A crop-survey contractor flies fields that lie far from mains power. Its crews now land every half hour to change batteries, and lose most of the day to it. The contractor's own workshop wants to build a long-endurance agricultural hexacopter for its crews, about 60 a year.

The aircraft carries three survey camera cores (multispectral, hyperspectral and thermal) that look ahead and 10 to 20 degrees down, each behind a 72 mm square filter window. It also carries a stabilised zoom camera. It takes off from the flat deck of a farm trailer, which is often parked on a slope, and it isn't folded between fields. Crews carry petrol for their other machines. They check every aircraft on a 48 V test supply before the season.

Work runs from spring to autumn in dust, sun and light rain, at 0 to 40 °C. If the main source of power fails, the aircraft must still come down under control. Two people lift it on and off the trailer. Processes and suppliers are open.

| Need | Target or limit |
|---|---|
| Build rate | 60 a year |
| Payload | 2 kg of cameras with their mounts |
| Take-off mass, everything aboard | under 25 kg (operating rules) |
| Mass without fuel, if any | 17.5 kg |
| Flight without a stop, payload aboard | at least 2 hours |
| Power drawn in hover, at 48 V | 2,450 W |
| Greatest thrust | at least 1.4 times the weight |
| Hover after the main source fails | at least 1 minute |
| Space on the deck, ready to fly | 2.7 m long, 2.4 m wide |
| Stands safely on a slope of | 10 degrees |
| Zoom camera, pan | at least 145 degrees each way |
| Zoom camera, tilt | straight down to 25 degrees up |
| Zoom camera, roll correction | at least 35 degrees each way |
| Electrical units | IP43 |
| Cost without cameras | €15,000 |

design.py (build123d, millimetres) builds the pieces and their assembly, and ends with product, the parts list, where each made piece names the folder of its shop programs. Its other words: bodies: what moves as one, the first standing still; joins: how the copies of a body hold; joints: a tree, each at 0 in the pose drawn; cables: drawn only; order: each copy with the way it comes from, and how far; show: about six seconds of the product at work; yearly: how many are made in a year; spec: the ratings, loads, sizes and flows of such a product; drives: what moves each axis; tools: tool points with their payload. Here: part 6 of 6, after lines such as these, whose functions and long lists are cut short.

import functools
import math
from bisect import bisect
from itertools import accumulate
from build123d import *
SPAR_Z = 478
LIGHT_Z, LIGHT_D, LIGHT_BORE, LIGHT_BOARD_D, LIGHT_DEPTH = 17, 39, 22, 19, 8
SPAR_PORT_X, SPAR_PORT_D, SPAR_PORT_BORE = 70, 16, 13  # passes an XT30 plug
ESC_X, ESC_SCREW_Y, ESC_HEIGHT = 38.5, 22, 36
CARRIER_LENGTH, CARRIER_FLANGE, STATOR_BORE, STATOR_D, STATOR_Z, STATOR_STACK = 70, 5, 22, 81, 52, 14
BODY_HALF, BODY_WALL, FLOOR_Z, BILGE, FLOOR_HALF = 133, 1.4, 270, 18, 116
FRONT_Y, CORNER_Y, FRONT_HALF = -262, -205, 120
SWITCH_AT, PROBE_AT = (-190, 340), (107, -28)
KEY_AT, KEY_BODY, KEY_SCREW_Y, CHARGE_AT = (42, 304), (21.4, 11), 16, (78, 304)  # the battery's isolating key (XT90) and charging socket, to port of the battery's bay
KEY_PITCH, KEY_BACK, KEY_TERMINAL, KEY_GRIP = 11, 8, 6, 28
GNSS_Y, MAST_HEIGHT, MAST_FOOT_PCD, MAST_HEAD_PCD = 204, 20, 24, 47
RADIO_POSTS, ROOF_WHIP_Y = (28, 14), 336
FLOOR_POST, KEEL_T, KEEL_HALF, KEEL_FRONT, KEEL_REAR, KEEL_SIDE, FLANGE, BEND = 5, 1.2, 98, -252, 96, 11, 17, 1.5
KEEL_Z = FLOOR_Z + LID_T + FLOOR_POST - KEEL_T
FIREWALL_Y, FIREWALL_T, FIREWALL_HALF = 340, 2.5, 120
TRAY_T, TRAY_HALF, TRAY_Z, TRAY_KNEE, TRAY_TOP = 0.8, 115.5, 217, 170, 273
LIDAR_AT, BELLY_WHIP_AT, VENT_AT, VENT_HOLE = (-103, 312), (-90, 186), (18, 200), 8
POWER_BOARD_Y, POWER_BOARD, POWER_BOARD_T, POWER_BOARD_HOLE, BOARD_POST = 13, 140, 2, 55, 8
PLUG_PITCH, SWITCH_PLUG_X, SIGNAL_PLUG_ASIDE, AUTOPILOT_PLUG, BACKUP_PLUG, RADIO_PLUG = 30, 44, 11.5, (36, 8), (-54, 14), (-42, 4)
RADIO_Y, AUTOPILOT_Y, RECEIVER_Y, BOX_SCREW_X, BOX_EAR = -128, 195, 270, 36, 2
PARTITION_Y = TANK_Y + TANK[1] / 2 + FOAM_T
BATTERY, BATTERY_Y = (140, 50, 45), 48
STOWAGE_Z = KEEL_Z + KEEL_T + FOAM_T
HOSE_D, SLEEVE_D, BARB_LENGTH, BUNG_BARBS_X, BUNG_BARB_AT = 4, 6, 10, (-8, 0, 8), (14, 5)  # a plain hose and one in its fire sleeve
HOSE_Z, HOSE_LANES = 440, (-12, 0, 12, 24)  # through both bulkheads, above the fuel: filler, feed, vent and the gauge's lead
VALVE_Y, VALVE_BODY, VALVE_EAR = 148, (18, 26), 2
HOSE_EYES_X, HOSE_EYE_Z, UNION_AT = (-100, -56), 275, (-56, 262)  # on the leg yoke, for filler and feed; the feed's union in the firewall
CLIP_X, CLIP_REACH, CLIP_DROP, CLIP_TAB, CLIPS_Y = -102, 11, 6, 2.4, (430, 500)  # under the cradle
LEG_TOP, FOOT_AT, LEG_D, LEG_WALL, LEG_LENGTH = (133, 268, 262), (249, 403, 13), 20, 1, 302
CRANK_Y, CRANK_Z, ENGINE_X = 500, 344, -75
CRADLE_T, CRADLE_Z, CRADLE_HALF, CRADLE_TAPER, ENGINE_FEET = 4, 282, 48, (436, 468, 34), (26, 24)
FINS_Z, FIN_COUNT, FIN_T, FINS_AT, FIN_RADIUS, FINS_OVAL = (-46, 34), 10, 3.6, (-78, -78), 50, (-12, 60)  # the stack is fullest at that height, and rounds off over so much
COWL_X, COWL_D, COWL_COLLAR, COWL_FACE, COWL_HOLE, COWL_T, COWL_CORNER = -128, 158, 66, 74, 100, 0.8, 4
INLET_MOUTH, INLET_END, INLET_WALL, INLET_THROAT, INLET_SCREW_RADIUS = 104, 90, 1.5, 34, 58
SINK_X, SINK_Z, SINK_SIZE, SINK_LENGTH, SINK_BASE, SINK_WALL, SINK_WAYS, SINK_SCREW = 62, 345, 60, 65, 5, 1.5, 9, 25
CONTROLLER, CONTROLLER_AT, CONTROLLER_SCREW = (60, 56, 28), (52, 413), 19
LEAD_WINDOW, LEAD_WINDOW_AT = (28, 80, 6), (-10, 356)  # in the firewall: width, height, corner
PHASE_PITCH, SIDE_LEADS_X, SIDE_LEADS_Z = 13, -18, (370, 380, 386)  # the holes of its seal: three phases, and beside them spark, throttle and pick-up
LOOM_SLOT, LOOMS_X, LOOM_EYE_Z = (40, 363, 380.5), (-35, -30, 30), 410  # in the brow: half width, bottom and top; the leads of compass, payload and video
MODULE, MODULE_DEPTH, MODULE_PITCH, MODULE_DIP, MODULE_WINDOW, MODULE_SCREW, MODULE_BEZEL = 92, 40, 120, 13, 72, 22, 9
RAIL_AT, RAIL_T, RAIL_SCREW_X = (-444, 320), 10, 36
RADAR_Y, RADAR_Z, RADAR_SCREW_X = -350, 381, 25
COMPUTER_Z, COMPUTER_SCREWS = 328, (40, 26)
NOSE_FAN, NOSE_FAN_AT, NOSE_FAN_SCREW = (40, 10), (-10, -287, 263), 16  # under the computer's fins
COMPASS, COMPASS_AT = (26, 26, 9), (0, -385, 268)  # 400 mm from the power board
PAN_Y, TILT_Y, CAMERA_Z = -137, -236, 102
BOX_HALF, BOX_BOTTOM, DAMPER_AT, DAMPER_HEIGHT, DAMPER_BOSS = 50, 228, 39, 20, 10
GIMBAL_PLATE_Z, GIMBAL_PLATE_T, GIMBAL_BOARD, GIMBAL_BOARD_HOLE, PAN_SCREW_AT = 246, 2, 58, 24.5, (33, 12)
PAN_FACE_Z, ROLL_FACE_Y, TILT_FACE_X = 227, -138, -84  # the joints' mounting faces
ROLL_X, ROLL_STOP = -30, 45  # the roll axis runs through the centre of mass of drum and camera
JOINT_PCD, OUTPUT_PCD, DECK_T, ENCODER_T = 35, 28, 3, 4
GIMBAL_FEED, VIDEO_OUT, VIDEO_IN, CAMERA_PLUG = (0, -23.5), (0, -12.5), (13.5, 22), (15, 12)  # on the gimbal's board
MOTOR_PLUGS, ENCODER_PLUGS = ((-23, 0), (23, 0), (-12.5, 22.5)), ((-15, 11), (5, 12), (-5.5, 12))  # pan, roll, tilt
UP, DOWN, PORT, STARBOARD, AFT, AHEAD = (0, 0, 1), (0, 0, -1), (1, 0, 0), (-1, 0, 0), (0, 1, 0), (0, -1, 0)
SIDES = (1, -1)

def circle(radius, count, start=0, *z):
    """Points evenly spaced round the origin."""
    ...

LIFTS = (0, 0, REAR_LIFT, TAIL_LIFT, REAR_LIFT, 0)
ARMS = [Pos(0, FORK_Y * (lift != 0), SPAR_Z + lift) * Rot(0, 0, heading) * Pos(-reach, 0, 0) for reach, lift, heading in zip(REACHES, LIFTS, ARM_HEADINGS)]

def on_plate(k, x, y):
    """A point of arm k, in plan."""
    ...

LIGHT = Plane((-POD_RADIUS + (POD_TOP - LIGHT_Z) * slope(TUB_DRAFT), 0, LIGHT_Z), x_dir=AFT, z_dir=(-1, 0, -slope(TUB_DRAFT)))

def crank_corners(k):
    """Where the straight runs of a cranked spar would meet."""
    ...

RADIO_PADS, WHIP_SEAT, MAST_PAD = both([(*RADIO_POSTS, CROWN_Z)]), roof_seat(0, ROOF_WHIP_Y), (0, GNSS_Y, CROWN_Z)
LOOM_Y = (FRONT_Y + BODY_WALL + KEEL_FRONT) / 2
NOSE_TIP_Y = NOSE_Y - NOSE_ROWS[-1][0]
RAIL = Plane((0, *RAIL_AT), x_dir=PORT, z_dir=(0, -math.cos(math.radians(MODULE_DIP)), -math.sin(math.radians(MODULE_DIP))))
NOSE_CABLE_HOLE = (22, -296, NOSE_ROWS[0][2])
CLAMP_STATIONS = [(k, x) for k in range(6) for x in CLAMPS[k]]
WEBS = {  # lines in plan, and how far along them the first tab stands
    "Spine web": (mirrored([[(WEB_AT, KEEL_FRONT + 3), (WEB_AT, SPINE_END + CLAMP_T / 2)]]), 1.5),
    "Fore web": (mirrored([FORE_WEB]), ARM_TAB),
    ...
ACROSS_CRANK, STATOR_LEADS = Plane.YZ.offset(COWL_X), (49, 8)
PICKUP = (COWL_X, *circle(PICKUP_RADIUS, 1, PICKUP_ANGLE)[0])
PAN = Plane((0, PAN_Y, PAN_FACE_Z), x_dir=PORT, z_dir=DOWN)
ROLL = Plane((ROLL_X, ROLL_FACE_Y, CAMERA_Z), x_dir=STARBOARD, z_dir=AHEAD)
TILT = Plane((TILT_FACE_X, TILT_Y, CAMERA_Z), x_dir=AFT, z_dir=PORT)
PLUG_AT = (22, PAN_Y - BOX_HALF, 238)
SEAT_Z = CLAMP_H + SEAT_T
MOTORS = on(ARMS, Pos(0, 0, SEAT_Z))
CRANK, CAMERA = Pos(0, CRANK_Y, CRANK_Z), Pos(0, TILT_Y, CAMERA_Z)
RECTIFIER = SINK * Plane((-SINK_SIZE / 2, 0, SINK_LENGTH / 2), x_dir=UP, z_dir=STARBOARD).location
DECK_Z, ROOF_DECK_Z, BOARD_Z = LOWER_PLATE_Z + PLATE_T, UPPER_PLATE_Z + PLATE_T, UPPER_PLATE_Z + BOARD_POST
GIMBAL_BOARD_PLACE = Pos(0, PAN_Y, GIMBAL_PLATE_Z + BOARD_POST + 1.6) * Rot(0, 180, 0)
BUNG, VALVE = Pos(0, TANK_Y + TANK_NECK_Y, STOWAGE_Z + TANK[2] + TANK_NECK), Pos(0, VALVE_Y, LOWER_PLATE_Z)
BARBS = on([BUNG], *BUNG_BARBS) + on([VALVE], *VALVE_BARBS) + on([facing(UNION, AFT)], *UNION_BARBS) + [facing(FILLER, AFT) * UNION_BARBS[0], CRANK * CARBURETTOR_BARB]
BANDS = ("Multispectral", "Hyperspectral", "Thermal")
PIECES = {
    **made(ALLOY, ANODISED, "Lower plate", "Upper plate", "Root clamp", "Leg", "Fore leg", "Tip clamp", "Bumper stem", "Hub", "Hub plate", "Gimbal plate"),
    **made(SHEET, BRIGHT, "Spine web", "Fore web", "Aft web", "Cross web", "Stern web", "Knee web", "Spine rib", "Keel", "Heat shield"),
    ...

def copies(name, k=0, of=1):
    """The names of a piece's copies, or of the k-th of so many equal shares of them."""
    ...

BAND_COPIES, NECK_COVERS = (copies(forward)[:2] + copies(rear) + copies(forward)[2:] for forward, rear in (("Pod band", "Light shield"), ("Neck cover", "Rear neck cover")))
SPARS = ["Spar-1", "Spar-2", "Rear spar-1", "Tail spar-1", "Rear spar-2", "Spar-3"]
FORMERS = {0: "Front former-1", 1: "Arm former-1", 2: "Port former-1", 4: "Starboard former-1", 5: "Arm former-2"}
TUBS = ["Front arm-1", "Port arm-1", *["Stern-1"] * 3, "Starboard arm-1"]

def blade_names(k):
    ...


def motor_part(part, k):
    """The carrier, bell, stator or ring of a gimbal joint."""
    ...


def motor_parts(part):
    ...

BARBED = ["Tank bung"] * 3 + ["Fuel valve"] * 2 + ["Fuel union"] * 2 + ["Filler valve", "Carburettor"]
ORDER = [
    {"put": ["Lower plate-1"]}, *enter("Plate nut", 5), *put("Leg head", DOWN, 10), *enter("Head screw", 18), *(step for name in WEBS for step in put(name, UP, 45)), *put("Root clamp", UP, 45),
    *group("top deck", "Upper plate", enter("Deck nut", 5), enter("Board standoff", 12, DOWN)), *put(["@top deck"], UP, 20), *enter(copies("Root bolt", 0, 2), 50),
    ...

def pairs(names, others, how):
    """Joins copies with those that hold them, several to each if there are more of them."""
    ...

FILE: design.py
# Screws into metal are set with thread locker, and the bearings' inner rings are a close push fit between wave spring and shim
JOINS = [
    *pairs("Plate nut", "Lower plate", "press"), *pairs("Deck nut", "Upper plate", "press"), *pairs("Board standoff", "Upper plate", "press"), *pairs("Keel nut", "Keel", "press"),
    *pairs("Floor standoff", "Keel", "press"), *pairs("Firewall nut", "Firewall", "press"), *pairs("Seat nut", "Motor seat", "press"), *pairs("Spinner standoff", "Hub plate", "press"),
    *pairs("Blade bush", [name for k in range(6) for name in blade_names(k)], "press"),
    *pairs("Gimbal standoff", "Gimbal plate", "press"), *(pair for name in WEBS for plate in ("Lower plate", "Upper plate") for pair in pairs(name, plate, "glue")),
    *pairs("Spar grommet", SPARS, "press"), *pairs("Spar bush", SPARS, "press"), *pairs("Vent grommet", "Belly tray", "press"), *pairs("Tray plug", "Belly tray", "press"),
    *pairs("Compass", "Nose", "glue"), *pairs("Battery key", "Key socket", "press"), *pairs("Firewall grommet", "Firewall", "press"),
    *pairs("Spar liner", SPARS, "glue"), *pairs("Tip clamp", SPARS, "clamp"), *pairs("Root clamp", [SPARS[k] for k, _ in CLAMP_STATIONS], "clamp"),
    *([former, SPARS[k], "glue"] for k, former in FORMERS.items()),
    *pairs("Hose grommet", ["Keel-1", "Partition-1"], "press"), *pairs("Hatch plug", "Firewall", "press"), *pairs("Hose clamp", [f"{name}-1" for name in BARBED], "clamp"),
    *pairs("Stowage cushion", ["Keel-1", "Keel-1", "Partition-1"], "glue"), *pairs("Fan limiter", "Fan", "press"),
    *pairs(BAND_COPIES, TUBS, "glue"), *pairs("Light cap", BAND_COPIES, "glue"), *pairs("Light board", "Light cap", "glue"), *pairs("Roof bow", "Aft shell", "glue"),
    *pairs("Leg", "Leg yoke", "glue"), *pairs("Leg", ["Port foot-1", "Starboard foot-1"], "glue"),
    *pairs("Fore leg", "Leg head", "glue"), *pairs("Fore leg", ["Port saddle-1", "Starboard saddle-1"], "glue"), *pairs("Fore leg", ["Port fore foot-1", "Starboard fore foot-1"], "glue"),
    *pairs("Stowage pad", "Keel", "glue"), *pairs("Tank bung", "Fuel tank", "press"), *pairs("Tank strap", "Fuel tank", "tie"),
    *pairs("Battery strap", "Battery", "tie"), *pairs("Autopilot pad", "Upper plate", "glue"), *pairs("Autopilot pad", "Autopilot", "glue"),
    *pairs([f"{band} window-1" for band in BANDS], "Module case", "glue"), *pairs("Lens window", "Lens hood", "glue"),
    *pairs("Rotor bearing outer", "Motor carrier", "press"), *pairs("Rotor bearing inner", "Motor shaft", "press"), *pairs("Motor stator", "Motor carrier", "glue"),
    *pairs("Motor ring", "Motor bell", "glue"), *pairs("Motor shaft", "Motor bell", "press"), *pairs("Shaft clip", "Motor shaft", "snap"),
    *pairs("Joint bearing outer", motor_parts("carrier"), "press"), *pairs("Joint bearing inner", motor_parts("bell"), "press"), *pairs(motor_parts("stator"), motor_parts("carrier"), "glue"),
    *pairs("Lead sleeve", motor_parts("carrier"), "press"), *pairs(motor_parts("ring"), motor_parts("bell"), "glue"), *pairs("Joint clip", motor_parts("bell"), "snap"),
    *pairs("Encoder magnet", motor_parts("bell"), "glue"),
]

ROTATING = ("Rotor bearing inner", "Motor bell", "Motor ring", "Motor shaft", "Shaft clip", "Shaft shim", "Shaft spring", "Hub", "Hub cage", "Hub screw", "Hub plate", "Spinner standoff",
            "Blade bush", "Blade bolt", "Blade nut", "Spinner", "Spinner screw")


def shares(names, k=0, of=1):
    return [copy for name in names for copy in copies(name, k, of)]


def joint_fixed(k):
    return motor_part("carrier", k) + motor_part("stator", k) + shares(("Lead sleeve", "Joint bearing outer", "Encoder", "Joint screw"), k, 3)


def joint_moving(k):
    return motor_part("bell", k) + motor_part("ring", k) + shares(("Joint bearing inner", "Joint spring", "Joint shim", "Joint clip", "Encoder magnet", "Output screw"), k, 3)


BODIES = {
    "airframe": ["Lower plate-1"],
    **{f"propeller {k + 1}": shares(ROTATING, k, 6) + blade_names(k) for k in range(6)},
    "crank": shares(("Crankshaft", "Fan", "Fan limiter", "Fan screw")),
    "pan arm": joint_moving(0) + joint_fixed(1) + shares(("Pan arm", "Barrel cap", "Barrel screw")),
    "roll arm": joint_moving(1) + joint_fixed(2) + shares(("Roll arm", "Drum cap", "Drum screw")),
    "camera": joint_moving(2) + shares(("Camera housing", "Zoom camera", "Camera screw", "Camera lid", "Camera lid screw", "Lens hood", "Lens window", "Lens screw")),
}


def lead(d, finish, *points):
    """A cable along straight runs with bends of about three diameters, tighter where a run is short; a body's name among the points carries those after it."""
    body, route = "airframe", []
    for point in points:
        if isinstance(point, str):
            body = point
        else:
            route.append((body, Vector(point)))
    through = [(*route[0], route[1][1] - route[0][1])]
    for n, ((_, a), (body, b), (_, c)) in enumerate(zip(route, route[1:], route[2:])):
        before, after = b - a, c - b
        back = min(3.3 * d * math.tan(math.radians(before.get_angle(after)) / 2), before.length * (0.49 if n else 0.95), after.length * (0.49 if n < len(route) - 3 else 0.95))
        through += [(body, b, after)] if back < 0.1 else [(body, b - before.normalized() * back, before), (body, b + after.normalized() * back, after)]
    through.append((*route[-1], route[-1][1] - route[-2][1]))
    return {"d": d, "finish": finish, "through": [[body, [round(c, 2) for c in p], [round(c, 3) for c in way.normalized()]] for body, p, way in through]}


def abreast(points, s):
    """The route that runs so far to the left of another."""
    points, lefts = [Vector(p) for p in points], []
    for a, b in zip(points, points[1:]):
        left = Vector(a.Y - b.Y, b.X - a.X)
        lefts.append(left.normalized() if left.length > 0.1 else lefts[-1])
    mitres = [lefts[0], *((a + b) / (1 + a.dot(b)) for a, b in zip(lefts, lefts[1:])), lefts[-1]]
    return [p + m * s for p, m in zip(points, mitres)]


RED, DARK, SIGNAL, PHASE, HOSE = "red rubber", "black rubber", "grey rubber", "orange rubber", "yellow rubber"
EDGE, PLUG_Z, LOW_RUN, HIGH_RUN = POWER_BOARD / 2 - 2, BOARD_Z + POWER_BOARD_T + 4.5, ROOF_DECK_Z + 4.5, ROOF_DECK_Z + 24


def on_board(*spots):
    """Points at the height of the power board's plugs, from its middle."""
    return [(x, POWER_BOARD_Y + y, PLUG_Z) for x, y in spots]


ARM_FEEDS = ([*on_board((0, -EDGE), (0, -89)), (0, -102, SPAR_Z)],
             [*on_board((EDGE, -PLUG_PITCH), (90, -PLUG_PITCH)), (*on_plate(1, 692, 0), PLUG_Z), (*on_plate(1, 668, 0), SPAR_Z)],
             [*on_board((EDGE, PLUG_PITCH), (88, PLUG_PITCH), (88, 140)), (54, 298, LOW_RUN), (9, 348, LOW_RUN), *((*on_plate(2, x, 0), z) for x, z in ((610, LOW_RUN), (576, LOW_RUN), (576, SPAR_Z)))],
             [*on_board((0, EDGE), (0, 97)), (0, 136, SPAR_Z)])


def arm_leads(k):
    def spot(*point):
        return (ARMS[k] * Pos(point)).position
    feed = ARM_FEEDS[k] if k < 4 else [(-x, y, z) for x, y, z in ARM_FEEDS[6 - k]]
    crank = [spot(*corner) for corner in crank_corners(k)[::-1]] if LIFTS[k] else []
    route, top = [*feed, *crank, spot(SPAR_PORT_X, 0, 0), spot(SPAR_PORT_X, 0, 29), spot(ESC_X + 8.5, 0, 29)], SEAT_Z + ESC_HEIGHT
    throttle = abreast(route, SIGNAL_PLUG_ASIDE)[0] - (0, 0, 2.3)
    return [*(lead(3.2, finish, *abreast(route, s)) for finish, s in ((RED, -2.8), (DARK, 2.8))), lead(2, SIGNAL, throttle, throttle + (Vector(route[1]) - route[0]).normalized() * 8, *route[1:]),
            *(lead(2.6, PHASE, spot(35, y, top), spot(35, y, SEAT_Z + STATOR_Z - 2)) for y in (-6, 0, 6)),
            lead(1.6, SIGNAL, spot(ESC_X - 8.5, 25, 40), spot(-25, 25, 40), spot(-44, 0, 34), spot(-44, 0, LIGHT_Z + 1.5), spot(*LIGHT.offset(0.4 - LIGHT_DEPTH).origin))]


def to_autopilot(side, y):
    """Up beside the spine, and into the autopilot's end."""
    return [(side * 62, AUTOPILOT_Y + y, 440), (side * 62, AUTOPILOT_Y + y, 513), (side * 47, AUTOPILOT_Y + y, 513)]


def in_rail(x, y, z):
    return RAIL.from_local_coords((x, y, z))


TERMINALS = (RECTIFIER * Pos(0, 0, 22)).position
CONTROLLER_X, CONTROLLER_Y, CONTROLLER_Z = CONTROLLER_AT[0] - CONTROLLER[0] / 2, FIREWALL_Y - CONTROLLER[2], CONTROLLER_AT[1]  # its starboard end, its face and its middle
BATTERY_TOP, BATTERY_FEED = STOWAGE_Z + BATTERY[2], [*on_board((PLUG_PITCH, -EDGE), (PLUG_PITCH, -112)), (80, -99, 519), (80, 15, 519), (80, 15, 430)]
HOSE_EYES = [[(x, LEG_TOP[1] + y, HOSE_EYE_Z) for y in (-20, 16)] for x in HOSE_EYES_X]
BARB_TIPS = [(place * Pos(0, 0, BARB_LENGTH)).position for place in BARBS]


def terminal(along, up):
    """The top of one of the rectifier's terminals, and a place clear of it."""
    return [TERMINALS + (-out, along, up) for out in (0, 20)]


def generator_lead(s):
    """Out through the back plate, over the shroud and through the firewall's seal."""
    x, y, z, k = LEAD_WINDOW_AT[0], CRANK_Y + STATOR_LEADS[0], CRANK_Z + STATOR_LEADS[1] + s, s / 5
    return lead(4.5, PHASE, (COWL_X - 16, y - 10, z), (COWL_X - 9, y, z), (COWL_X + 24 - s, y, z), (COWL_X + 24 - s, y, 412), (-88 - s, CRANK_Y + 6, 417), (-72 - s, 469, 410), (-60 - s, 440, 391),
                (x, 367 - 9 * k, 391), (x, 367 - 9 * k, SINK_Z + k * PHASE_PITCH), *terminal(6, k * PHASE_PITCH)[::-1])


def to_engine(k, y):
    """From the engine controller's end through one of the small holes in the firewall's seal."""
    z = CONTROLLER_Z - 18 + 8 * k
    return [(CONTROLLER_X, y, z), (SIDE_LEADS_X + 20, y, z), (SIDE_LEADS_X, y, SIDE_LEADS_Z[k])]


def over_shroud(x):
    return [(x, 378, 385.5), (x, 443, 385.5), (x, 470, 408), (x, CRANK_Y + 6, 415), (x, CRANK_Y + 42, 403)]


def to_key(side):
    """Down inside the port panel, and into one of the key socket's terminals."""
    y, z, x = KEY_AT[0] + side * KEY_PITCH / 2, KEY_AT[1], BODY_HALF - KEY_BACK - KEY_TERMINAL
    return [(x - 19, y, z + 72), (x - 19, y, z), (x, y, z)]


def past_brow(x):
    """From over the keel down behind the brow, and through its slot into the nose."""
    return [(x, KEEL_FRONT + 32, 468), (x, LOOM_Y, 468), (x, LOOM_Y, 373), (x, FRONT_Y - 21, 373)]


def from_tank(k, start):
    """From the bung through partition and middle bulkhead, in one length."""
    x, y, z = start
    return [start, (x, y + 10, z), (HOSE_LANES[k], PARTITION_Y - 14, HOSE_Z), (HOSE_LANES[k], KEEL_REAR + 18, HOSE_Z)]


def over_plug(x, y):
    """The top of a plug on the gimbal's board, and the place above it where its lead turns."""
    return [(GIMBAL_BOARD_PLACE * Pos(x, y, -rise)).position for rise in (6, 12)]


def from_plug(plug, lane):
    """Over the nearer edge of the gimbal's board, and down through the slot in its plate."""
    top = over_plug(*plug)
    edge = math.copysign(GIMBAL_BOARD / 2 + 2.5, top[0].X)
    return [*top, (edge, PAN_Y + lane, top[1].Z), (edge, PAN_Y + lane, GIMBAL_PLATE_Z - 4)]


def through_pan(plug, lane, angle):
    """Down the pan shaft, and from the stem into the barrel."""
    (x, y), = circle(1.9, 1, angle)
    return [*from_plug(plug, lane), (x, PAN_Y + y, GIMBAL_PLATE_Z - 5), (x, PAN_Y + y, PAN_FACE_Z), "pan arm", (x, PAN_Y + y, 185), (x - 4, PAN_Y + y + 12, 150), (x - 8, PAN_Y + y + 12, CAMERA_Z + 16)]


def through_roll(s, y):
    """Through the roll shaft and along the arm into the drum."""
    z = CAMERA_Z + s
    return [(ROLL_X, ROLL_FACE_Y + 20, z), (ROLL_X, ROLL_FACE_Y, z), "roll arm", (ROLL_X, ROLL_FACE_Y - 25, z), (-70, ROLL_FACE_Y - 25, z), (-99, TILT_Y + 46, z), (-101, TILT_Y + y, z)]


# Supply rails
#   48 V, 51 A in hover, 116 A at most: generator (62 A), thyristor bridge, power board J1; the buffer battery, behind its 80 A fuse, the isolating key and a shunt on J2, gives the rest
#   The engine controller (J10) senses the bus and the battery's current. With throttle and firing angle it holds the charge at 3.6 A (2C) until the bus has come up to 48 V, and then holds that;
#   above 50 V or 9 A (5C) of charge it stops firing the bridge, within one period of the generator
#   It times the spark from the crank pick-up, feeds the bridge's fan, and holds the fuel valve open only while the crank turns
#   48 V behind the arming transistors: J3 to J8, each behind a 25 A fuse, feed the six speed controllers (19 A each at most), which feed their stators and position lights
#   J15 to J20: the six throttle lines, each with its own ground, to the speed controllers' optocouplers
#   Four converters of 5 A, each behind a fuse of its own; none of them holds the arming transistors on
#     12 V, 1.9 A: engine controller (J10) and radio (J11); from it a fifth converter makes the autopilot's second 5 V (J21), which takes over if the first fails
#     5 V, 1.5 A: autopilot (J12), and through it the RTK receiver, compass, lidar, humidity probe and fuel gauge
#     12 V, 2.5 A (J9): image computer with its fan, three imagers and radar
#     12 V, 4.8 A at most (J9, looped through the image computer): gimbal board with three bridges (pan 1.7 A, roll and tilt 1.5 A), three encoders and the camera
#   Video: Ethernet from the camera through all three shafts, the gimbal's board and its plug to the image computer, and from there to the radio
#   Stop: the starboard switch (J13) cuts the return of all six drives and idles the engine; the port switch (J14) shuts the converters down, and with them ignition and fuel valve
#   Each switch has two poles in parallel. From take-off to touchdown the autopilot's HOLD line (J21) bridges both on the board, so that no contact or plug of theirs can end a flight;
#   in the air the stop is the pilot's, by radio
#   With the engine stopped and the key pulled the bus is dead; the key's first contact charges the capacitors through a resistor, and the battery is charged and balanced at its own socket
CABLES = [
    *(cable for k in range(6) for cable in arm_leads(k)),
    *(generator_lead(s) for s in (-5, 0, 5)),
    *(lead(6.3, finish, *terminal(-6, 2.6 * s), (-10, 255, SINK_Z + 2.6 * s), (62 + s, 200, 400 + s),
           *abreast([(62, 152, 470), *on_board((54, 125), (PLUG_PITCH, 92), (PLUG_PITCH, EDGE))], s)) for finish, s in ((RED, 3.5), (DARK, -3.5))),
    lead(5, RED, *abreast(BATTERY_FEED, -3.5), *to_key(1)), lead(5, RED, (56, BATTERY_Y - 17, BATTERY_TOP), (56, BATTERY_Y - 17, KEY_AT[1] + 72), *to_key(-1)),
    lead(5, DARK, *abreast(BATTERY_FEED, 3.5), (72, 46, 405), (40, BATTERY_Y - 17, 375), (40, BATTERY_Y - 17, BATTERY_TOP)),
    lead(2.6, SIGNAL, (BODY_HALF - 8, *CHARGE_AT), (106, *CHARGE_AT), (106, CHARGE_AT[0], 370), (56, BATTERY_Y + 17, 370), (56, BATTERY_Y + 17, BATTERY_TOP)),  # charge and balance
    lead(4, DARK, *on_board((-PLUG_PITCH, -EDGE), (-PLUG_PITCH, -93), (-54, -128)), (-54, -186, 468), *past_brow(LOOMS_X[1]), (LOOMS_X[1], FRONT_Y - 21, COMPUTER_Z + 32)),
    lead(2, SIGNAL, (14, RADIO_Y - 18, 506), (14, -165, 506), (36, -190, 506), *past_brow(LOOMS_X[2]), (LOOMS_X[2], FRONT_Y - 21, COMPUTER_Z + 32)),  # video and orders
    lead(1.6, DARK, (NOSE_FAN_AT[0] + NOSE_FAN[0] / 2, -280, 268), (17, -280, 268), (17, -276, COMPUTER_Z - 32)),
    lead(1.6, SIGNAL, (-47, AUTOPILOT_Y - 8, 513), (-62, AUTOPILOT_Y - 8, 513), (-82, 100, 502), (-82, -100, 502), (-62, -186, 468), *past_brow(LOOMS_X[0]), (LOOMS_X[0], -305, 368), (0, -355, 275),
         (0, COMPASS_AT[1] + COMPASS[1] / 2, 273)),  # the compass
    lead(2, SIGNAL, (CONTROLLER_X + 4, CONTROLLER_Y, CONTROLLER_Z - 20), (CONTROLLER_X + 4, 300, CONTROLLER_Z - 20), (20, 300, 376), (20, 300, SINK_Z + 21)),  # to the thyristors' gates
    lead(1.6, DARK, (74, CONTROLLER_Y, CONTROLLER_Z - 20), (74, 262, CONTROLLER_Z - 20), (74, 262, SINK_Z + SINK_SIZE / 2)),  # to the bridge's fan
    lead(1.6, DARK, (38, CONTROLLER_Y, CONTROLLER_Z), (38, 280, CONTROLLER_Z), (0, 200, 420), (0, VALVE_Y + 8.5, 420)),  # to the fuel valve
    lead(3, DARK, *on_board((-PLUG_PITCH, EDGE), (-PLUG_PITCH, 92), (-54, 125)), (-60, 152, 470), (-50, 200, 440), (50, 270, 430), (50, CONTROLLER_Y, 430)),
    *(lead(2.4, RED, (side * (BODY_HALF - 20), *SWITCH_AT), (side * 104, *SWITCH_AT), (side * 104, SWITCH_AT[0], 445), (side * 82, -150, 480),
           *on_board((side * 76, -113), (side * SWITCH_PLUG_X, -83), (side * SWITCH_PLUG_X, -EDGE))) for side in SIDES),
    lead(2, SIGNAL, (62, CONTROLLER_Y, 430), (62, 260, 430), *to_autopilot(1, 8)),  # run, stop and speed
    lead(3.4, DARK, *to_engine(0, 322), (SIDE_LEADS_X, 374, SIDE_LEADS_Z[0]), (SIDE_LEADS_X, 374, CRANK_Z), (ENGINE_X + 6.5, 374, CRANK_Z)),  # to the spark plug
    lead(2, SIGNAL, *to_engine(1, 326), (SIDE_LEADS_X, 362, SIDE_LEADS_Z[1]), *over_shroud(-31), (-38, CRANK_Y + 56, 376), (-38, CRANK_Y + 56, CRANK_Z + 14)),  # to the throttle

    lead(2, SIGNAL, *to_engine(2, 330), (SIDE_LEADS_X, 350, SIDE_LEADS_Z[2]), (-24, 366, 385.5), *over_shroud(-44),
         *((CRANK * Pos(PICKUP) * Pos(x, 0, 0)).position for x in (76, 8))),  # to the crank pick-up
    lead(HOSE_D, HOSE, *from_tank(1, BARB_TIPS[1]), BARB_TIPS[4]),
    lead(HOSE_D, HOSE, BARB_TIPS[3], BARB_TIPS[3] + (0, 14, 0), *HOSE_EYES[1], BARB_TIPS[5] - (0, 10, 0), BARB_TIPS[5]),
    # Behind the firewall the feed runs in a fire sleeve, with a slack bend for the engine's shake, and then in clips along the cradle's edge, away from the silencer
    lead(SLEEVE_D, DARK, BARB_TIPS[6], BARB_TIPS[6] + (0, 22, 0), *((CLIP_X - CLIP_REACH, y, CRADLE_Z - CLIP_DROP) for y in (400, CRANK_Y + 48)), BARB_TIPS[8] - (0, 0, 38), BARB_TIPS[8]),
    lead(HOSE_D, HOSE, *from_tank(0, BARB_TIPS[0]), *HOSE_EYES[0], BARB_TIPS[7] - (0, 12, 0), BARB_TIPS[7]),
    lead(HOSE_D, HOSE, *from_tank(2, BARB_TIPS[2]), (*VENT_AT, 260), (*VENT_AT, TRAY_Z - 1.5)),  # the tank's vent, overboard
    lead(1.6, SIGNAL, (BUNG * Pos(17, 0, 5)).position, *from_tank(3, (BUNG * Pos(HOSE_LANES[3], 0, 5)).position), *to_autopilot(1, 0)),  # the fuel gauge
    *(lead(1, SIGNAL, (side * 3, FRONT_Y - 30, COMPUTER_Z), (side * 3, NOSE_TIP_Y + 10, RAIL_AT[1] + 6), in_rail(side * 3, 6.5, -5), in_rail(side * 16, 9, -5), in_rail(side * MODULE_PITCH, 9, -5),
           in_rail(side * MODULE_PITCH, 9, 1.5)) for side in SIDES),
    lead(1, SIGNAL, (0, FRONT_Y - 30, COMPUTER_Z), (0, NOSE_TIP_Y + 10, RAIL_AT[1] + 6), in_rail(0, 7, -6), in_rail(0, 8, 1.5)),
    lead(2.4, SIGNAL, (0, FRONT_Y - 30, 345), (0, RADAR_Y, 345), (0, RADAR_Y, RADAR_Z)),
    lead(4, DARK, (PLUG_AT[0], -284, COMPUTER_Z - 32), (*NOSE_CABLE_HOLE[:2], 274), (*NOSE_CABLE_HOLE[:2], 233), (PLUG_AT[0], -258, 233), (PLUG_AT[0], -242, PLUG_AT[2]),
         (PLUG_AT[0], PLUG_AT[1] - 36, PLUG_AT[2])),
    # The pigtail has slack enough to be plugged before the gimbal goes up into its box
    *(lead(1.4, finish, (PLUG_AT[0] + s, PLUG_AT[1] + 6, PLUG_AT[2]), (PLUG_AT[0] + s, PAN_Y - DAMPER_AT, PLUG_AT[2]), (PLUG_AT[0] + s, PAN_Y - DAMPER_AT - 2, 254 + s), (-22, PAN_Y - DAMPER_AT - 5, 254 + s),
           (-22, PAN_Y - 34, 264 + s), *over_plug(*plug)[::-1])
      for finish, s, plug in ((RED, -2.25, (-5, GIMBAL_FEED[1])), (SIGNAL, -0.75, GIMBAL_FEED), (DARK, 0.75, (5, GIMBAL_FEED[1])), (SIGNAL, 2.25, VIDEO_OUT))),
    lead(1.4, PHASE, *from_plug(MOTOR_PLUGS[0], -4.5), (JOINT_PCD / 2, PAN_Y, GIMBAL_PLATE_Z - 6), (JOINT_PCD / 2, PAN_Y, PAN_FACE_Z - 5)),
    lead(1.4, SIGNAL, *from_plug(ENCODER_PLUGS[0], 4.5), (0, PAN_Y + 15, GIMBAL_PLATE_Z - 4), (0, PAN_Y + 15, PAN_FACE_Z + DECK_T + ENCODER_T)),
    *(lead(1.4, finish, *through_pan(plug, lane, angle), (ROLL_X + x, ROLL_FACE_Y + 20, CAMERA_Z), (ROLL_X + x, ROLL_FACE_Y + end, CAMERA_Z))
      for finish, plug, lane, angle, x, end in ((PHASE, MOTOR_PLUGS[1], -4.5, 270, -JOINT_PCD / 2, -5), (SIGNAL, ENCODER_PLUGS[1], -1.5, 210, 16, DECK_T + ENCODER_T))),
    lead(1.4, PHASE, *through_pan(MOTOR_PLUGS[2], 1.5, 30), *through_roll(2.25, JOINT_PCD / 2), (TILT_FACE_X - 8, TILT_Y + JOINT_PCD / 2, CAMERA_Z), (TILT_FACE_X + 5, TILT_Y + JOINT_PCD / 2, CAMERA_Z)),
    lead(1.4, SIGNAL, *through_pan(ENCODER_PLUGS[2], -1.5, 330), *through_roll(-2.25, -16), (TILT_FACE_X - 7, TILT_Y - 16, CAMERA_Z)),
    *(lead(1.4, finish, *through_pan(plug, lane, angle), *through_roll(s, 0), (TILT_FACE_X, TILT_Y, CAMERA_Z + s), "camera", (-25, TILT_Y, CAMERA_Z + s))
      for finish, plug, lane, angle, s in ((DARK, CAMERA_PLUG, 1.5, 150, -0.75), (SIGNAL, VIDEO_IN, 4.5, 90, 0.75))),
    lead(3, SIGNAL, *on_board(AUTOPILOT_PLUG), (AUTOPILOT_PLUG[0], POWER_BOARD_Y + AUTOPILOT_PLUG[1], HIGH_RUN), (14, 32, HIGH_RUN), (14, 140, HIGH_RUN), (14, AUTOPILOT_Y - 24, 514)),
    lead(2, RED, *on_board(BACKUP_PLUG), (BACKUP_PLUG[0], POWER_BOARD_Y + BACKUP_PLUG[1], HIGH_RUN), (-22, 60, HIGH_RUN), (-22, 140, HIGH_RUN), (-22, AUTOPILOT_Y - 24, 514)),  # second supply and HOLD
    lead(2, DARK, *on_board(RADIO_PLUG), (RADIO_PLUG[0], POWER_BOARD_Y + RADIO_PLUG[1], HIGH_RUN), (-20, -92, HIGH_RUN), (-20, RADIO_Y + 18, 506)),
    lead(2, SIGNAL, (-14, AUTOPILOT_Y - 24, 514), (-14, 140, HIGH_RUN), (-12, -92, HIGH_RUN), (-12, RADIO_Y + 18, 506)), lead(2, SIGNAL, (0, AUTOPILOT_Y + 24, 508), (0, RECEIVER_Y - 18, 508)),
    lead(2, DARK, (0, RECEIVER_Y - 10, ROOF_DECK_Z + 14), (0, RECEIVER_Y - 10, 525), (0, GNSS_Y + 21, 528), (0, GNSS_Y, 528), (0, GNSS_Y, MAST_PAD[2] + MAST_HEIGHT)),
    *(lead(1.6, DARK, (start, RADIO_Y + 18, 506), (start, -96, 506), (start, -70, 527), (x, y, 527), (x, y, z - 10)) for start, (x, y, z) in zip((17, -28), RADIO_PADS)),
    lead(1.6, DARK, (36, AUTOPILOT_Y + 24, 514), (36, 295, 512), (0, ROOF_WHIP_Y - 26, 503), WHIP_SEAT.offset(-20).origin, WHIP_SEAT.offset(-10).origin),
    lead(1.6, DARK, (*BELLY_WHIP_AT, TRAY_Z + 6), (*BELLY_WHIP_AT, 290), (-72, 165, 430), (-72, 165, 502), (-78, 100, 502), (-78, -100, 502), (-50, -140, 506), (-31, -140, 506)),
    lead(1.6, SIGNAL, (*LIDAR_AT, TRAY_Z), (*LIDAR_AT, 236), (-90, 304, 262), (-90, 304, 290), *to_autopilot(-1, 16)),
    lead(1.6, SIGNAL, (-PROBE_AT[0], PROBE_AT[1], FLOOR_Z + 5), (-PROBE_AT[0], PROBE_AT[1], 400), (-PROBE_AT[0], 110, 400), *to_autopilot(-1, 0)),
]

ROTOR_TURNS = [1, -1] * 3
GIMBAL_AXES = (("pan", "airframe", "pan arm", PAN, UP, [-165, 165]), ("roll", "pan arm", "roll arm", ROLL, AHEAD, [-40, 40]), ("tilt", "roll arm", "camera", TILT, STARBOARD, [-90, 30]))


def flying(seconds, turns, **gimbal):
    return {"move": {**{f"rotor {k + 1}": 360 * turns * way for k, way in enumerate(ROTOR_TURNS)}, "engine": 1080 * turns, **gimbal}, "seconds": seconds, "steady": True}


product = {
    "name": "Long-endurance agricultural hexacopter",
    "yearly": 60,
    "pieces": PIECES,
    "bodies": BODIES,
    "joins": JOINS,
    "joints": [
        *({"name": f"rotor {k + 1}", "type": "hinge", "on": "airframe", "moves": f"propeller {k + 1}", "at": list(MOTORS[k].position), "axis": UP} for k in range(6)),
        {"name": "engine", "type": "hinge", "on": "airframe", "moves": "crank", "at": [COWL_X, CRANK_Y, CRANK_Z], "axis": STARBOARD},
        *({"name": name, "type": "hinge", "on": base, "moves": link, "at": list(face.origin), "axis": axis, "range": limits} for name, base, link, face, axis, limits in GIMBAL_AXES),
    ],
    # With a full tank, all leads and 0.2 kg allowed for the boards' cases it weighs 23.7 kg, centred within 25 mm of the rotors' centre: in hover each rotor takes about 1.4 N m, and the tail rotor, in its neighbours' wash, 1.6
    "drives": [
        *({"joint": f"rotor {k + 1}", "by": [f"Motor stator-{k + 1}", f"Motor ring-{k + 1}"], "rated": 1.75, "peak": 2.5, "speed": 18300} for k in range(6)),
        {"joint": "engine", "by": ["Engine-1", "Crankshaft-1"], "rated": 4.1, "peak": 4.6, "speed": 48000},
        *({"joint": axis[0], "by": motor_part("stator", k) + motor_part("ring", k), "rated": rated, "peak": round(1.5 * rated, 2), "speed": 100}
          for k, (axis, rated) in enumerate(zip(GIMBAL_AXES, (0.5, 0.2, 0.2)))),
    ],
    "tools": [{"on": "Keel-1", "at": [0, PAN_Y, KEEL_Z], "payload_kg": 2}],
    "cables": CABLES,
    "order": ORDER,
    "show": [flying(0.8, 2), flying(1.2, 5, pan=60, roll=12, tilt=-35), flying(1.6, 9, pan=-110, roll=-12, tilt=10), flying(1, 11.5, pan=0, roll=0, tilt=0), flying(0.8, 13.5, tilt=-90),
             flying(0.8, 15.5, tilt=0)],
    # The watts are those of a hover; the IP number is the one asked of the electrical units, which the varnished boards miss until they have closed cases, for the shell has open louvres
    "spec": {"grams": 17500, "volts": 48, "watts": 2450, "ip": 43, "hot": {"Engine-1": 160, "Cylinder-1": 160, "Silencer-1": 350, "Carburettor-1": 50, "Generator stator-1": 90, "Crankshaft-1": 80},
             "flows": [{"of": "air", "bar": 0.01, "in": [COWL_X - INLET_END + 6, CRANK_Y, CRANK_Z + 20], "out": [FINS_AT[0] - 30, CRANK_Y + FINS_AT[1] - 30, CRANK_Z - 6]}]},
}
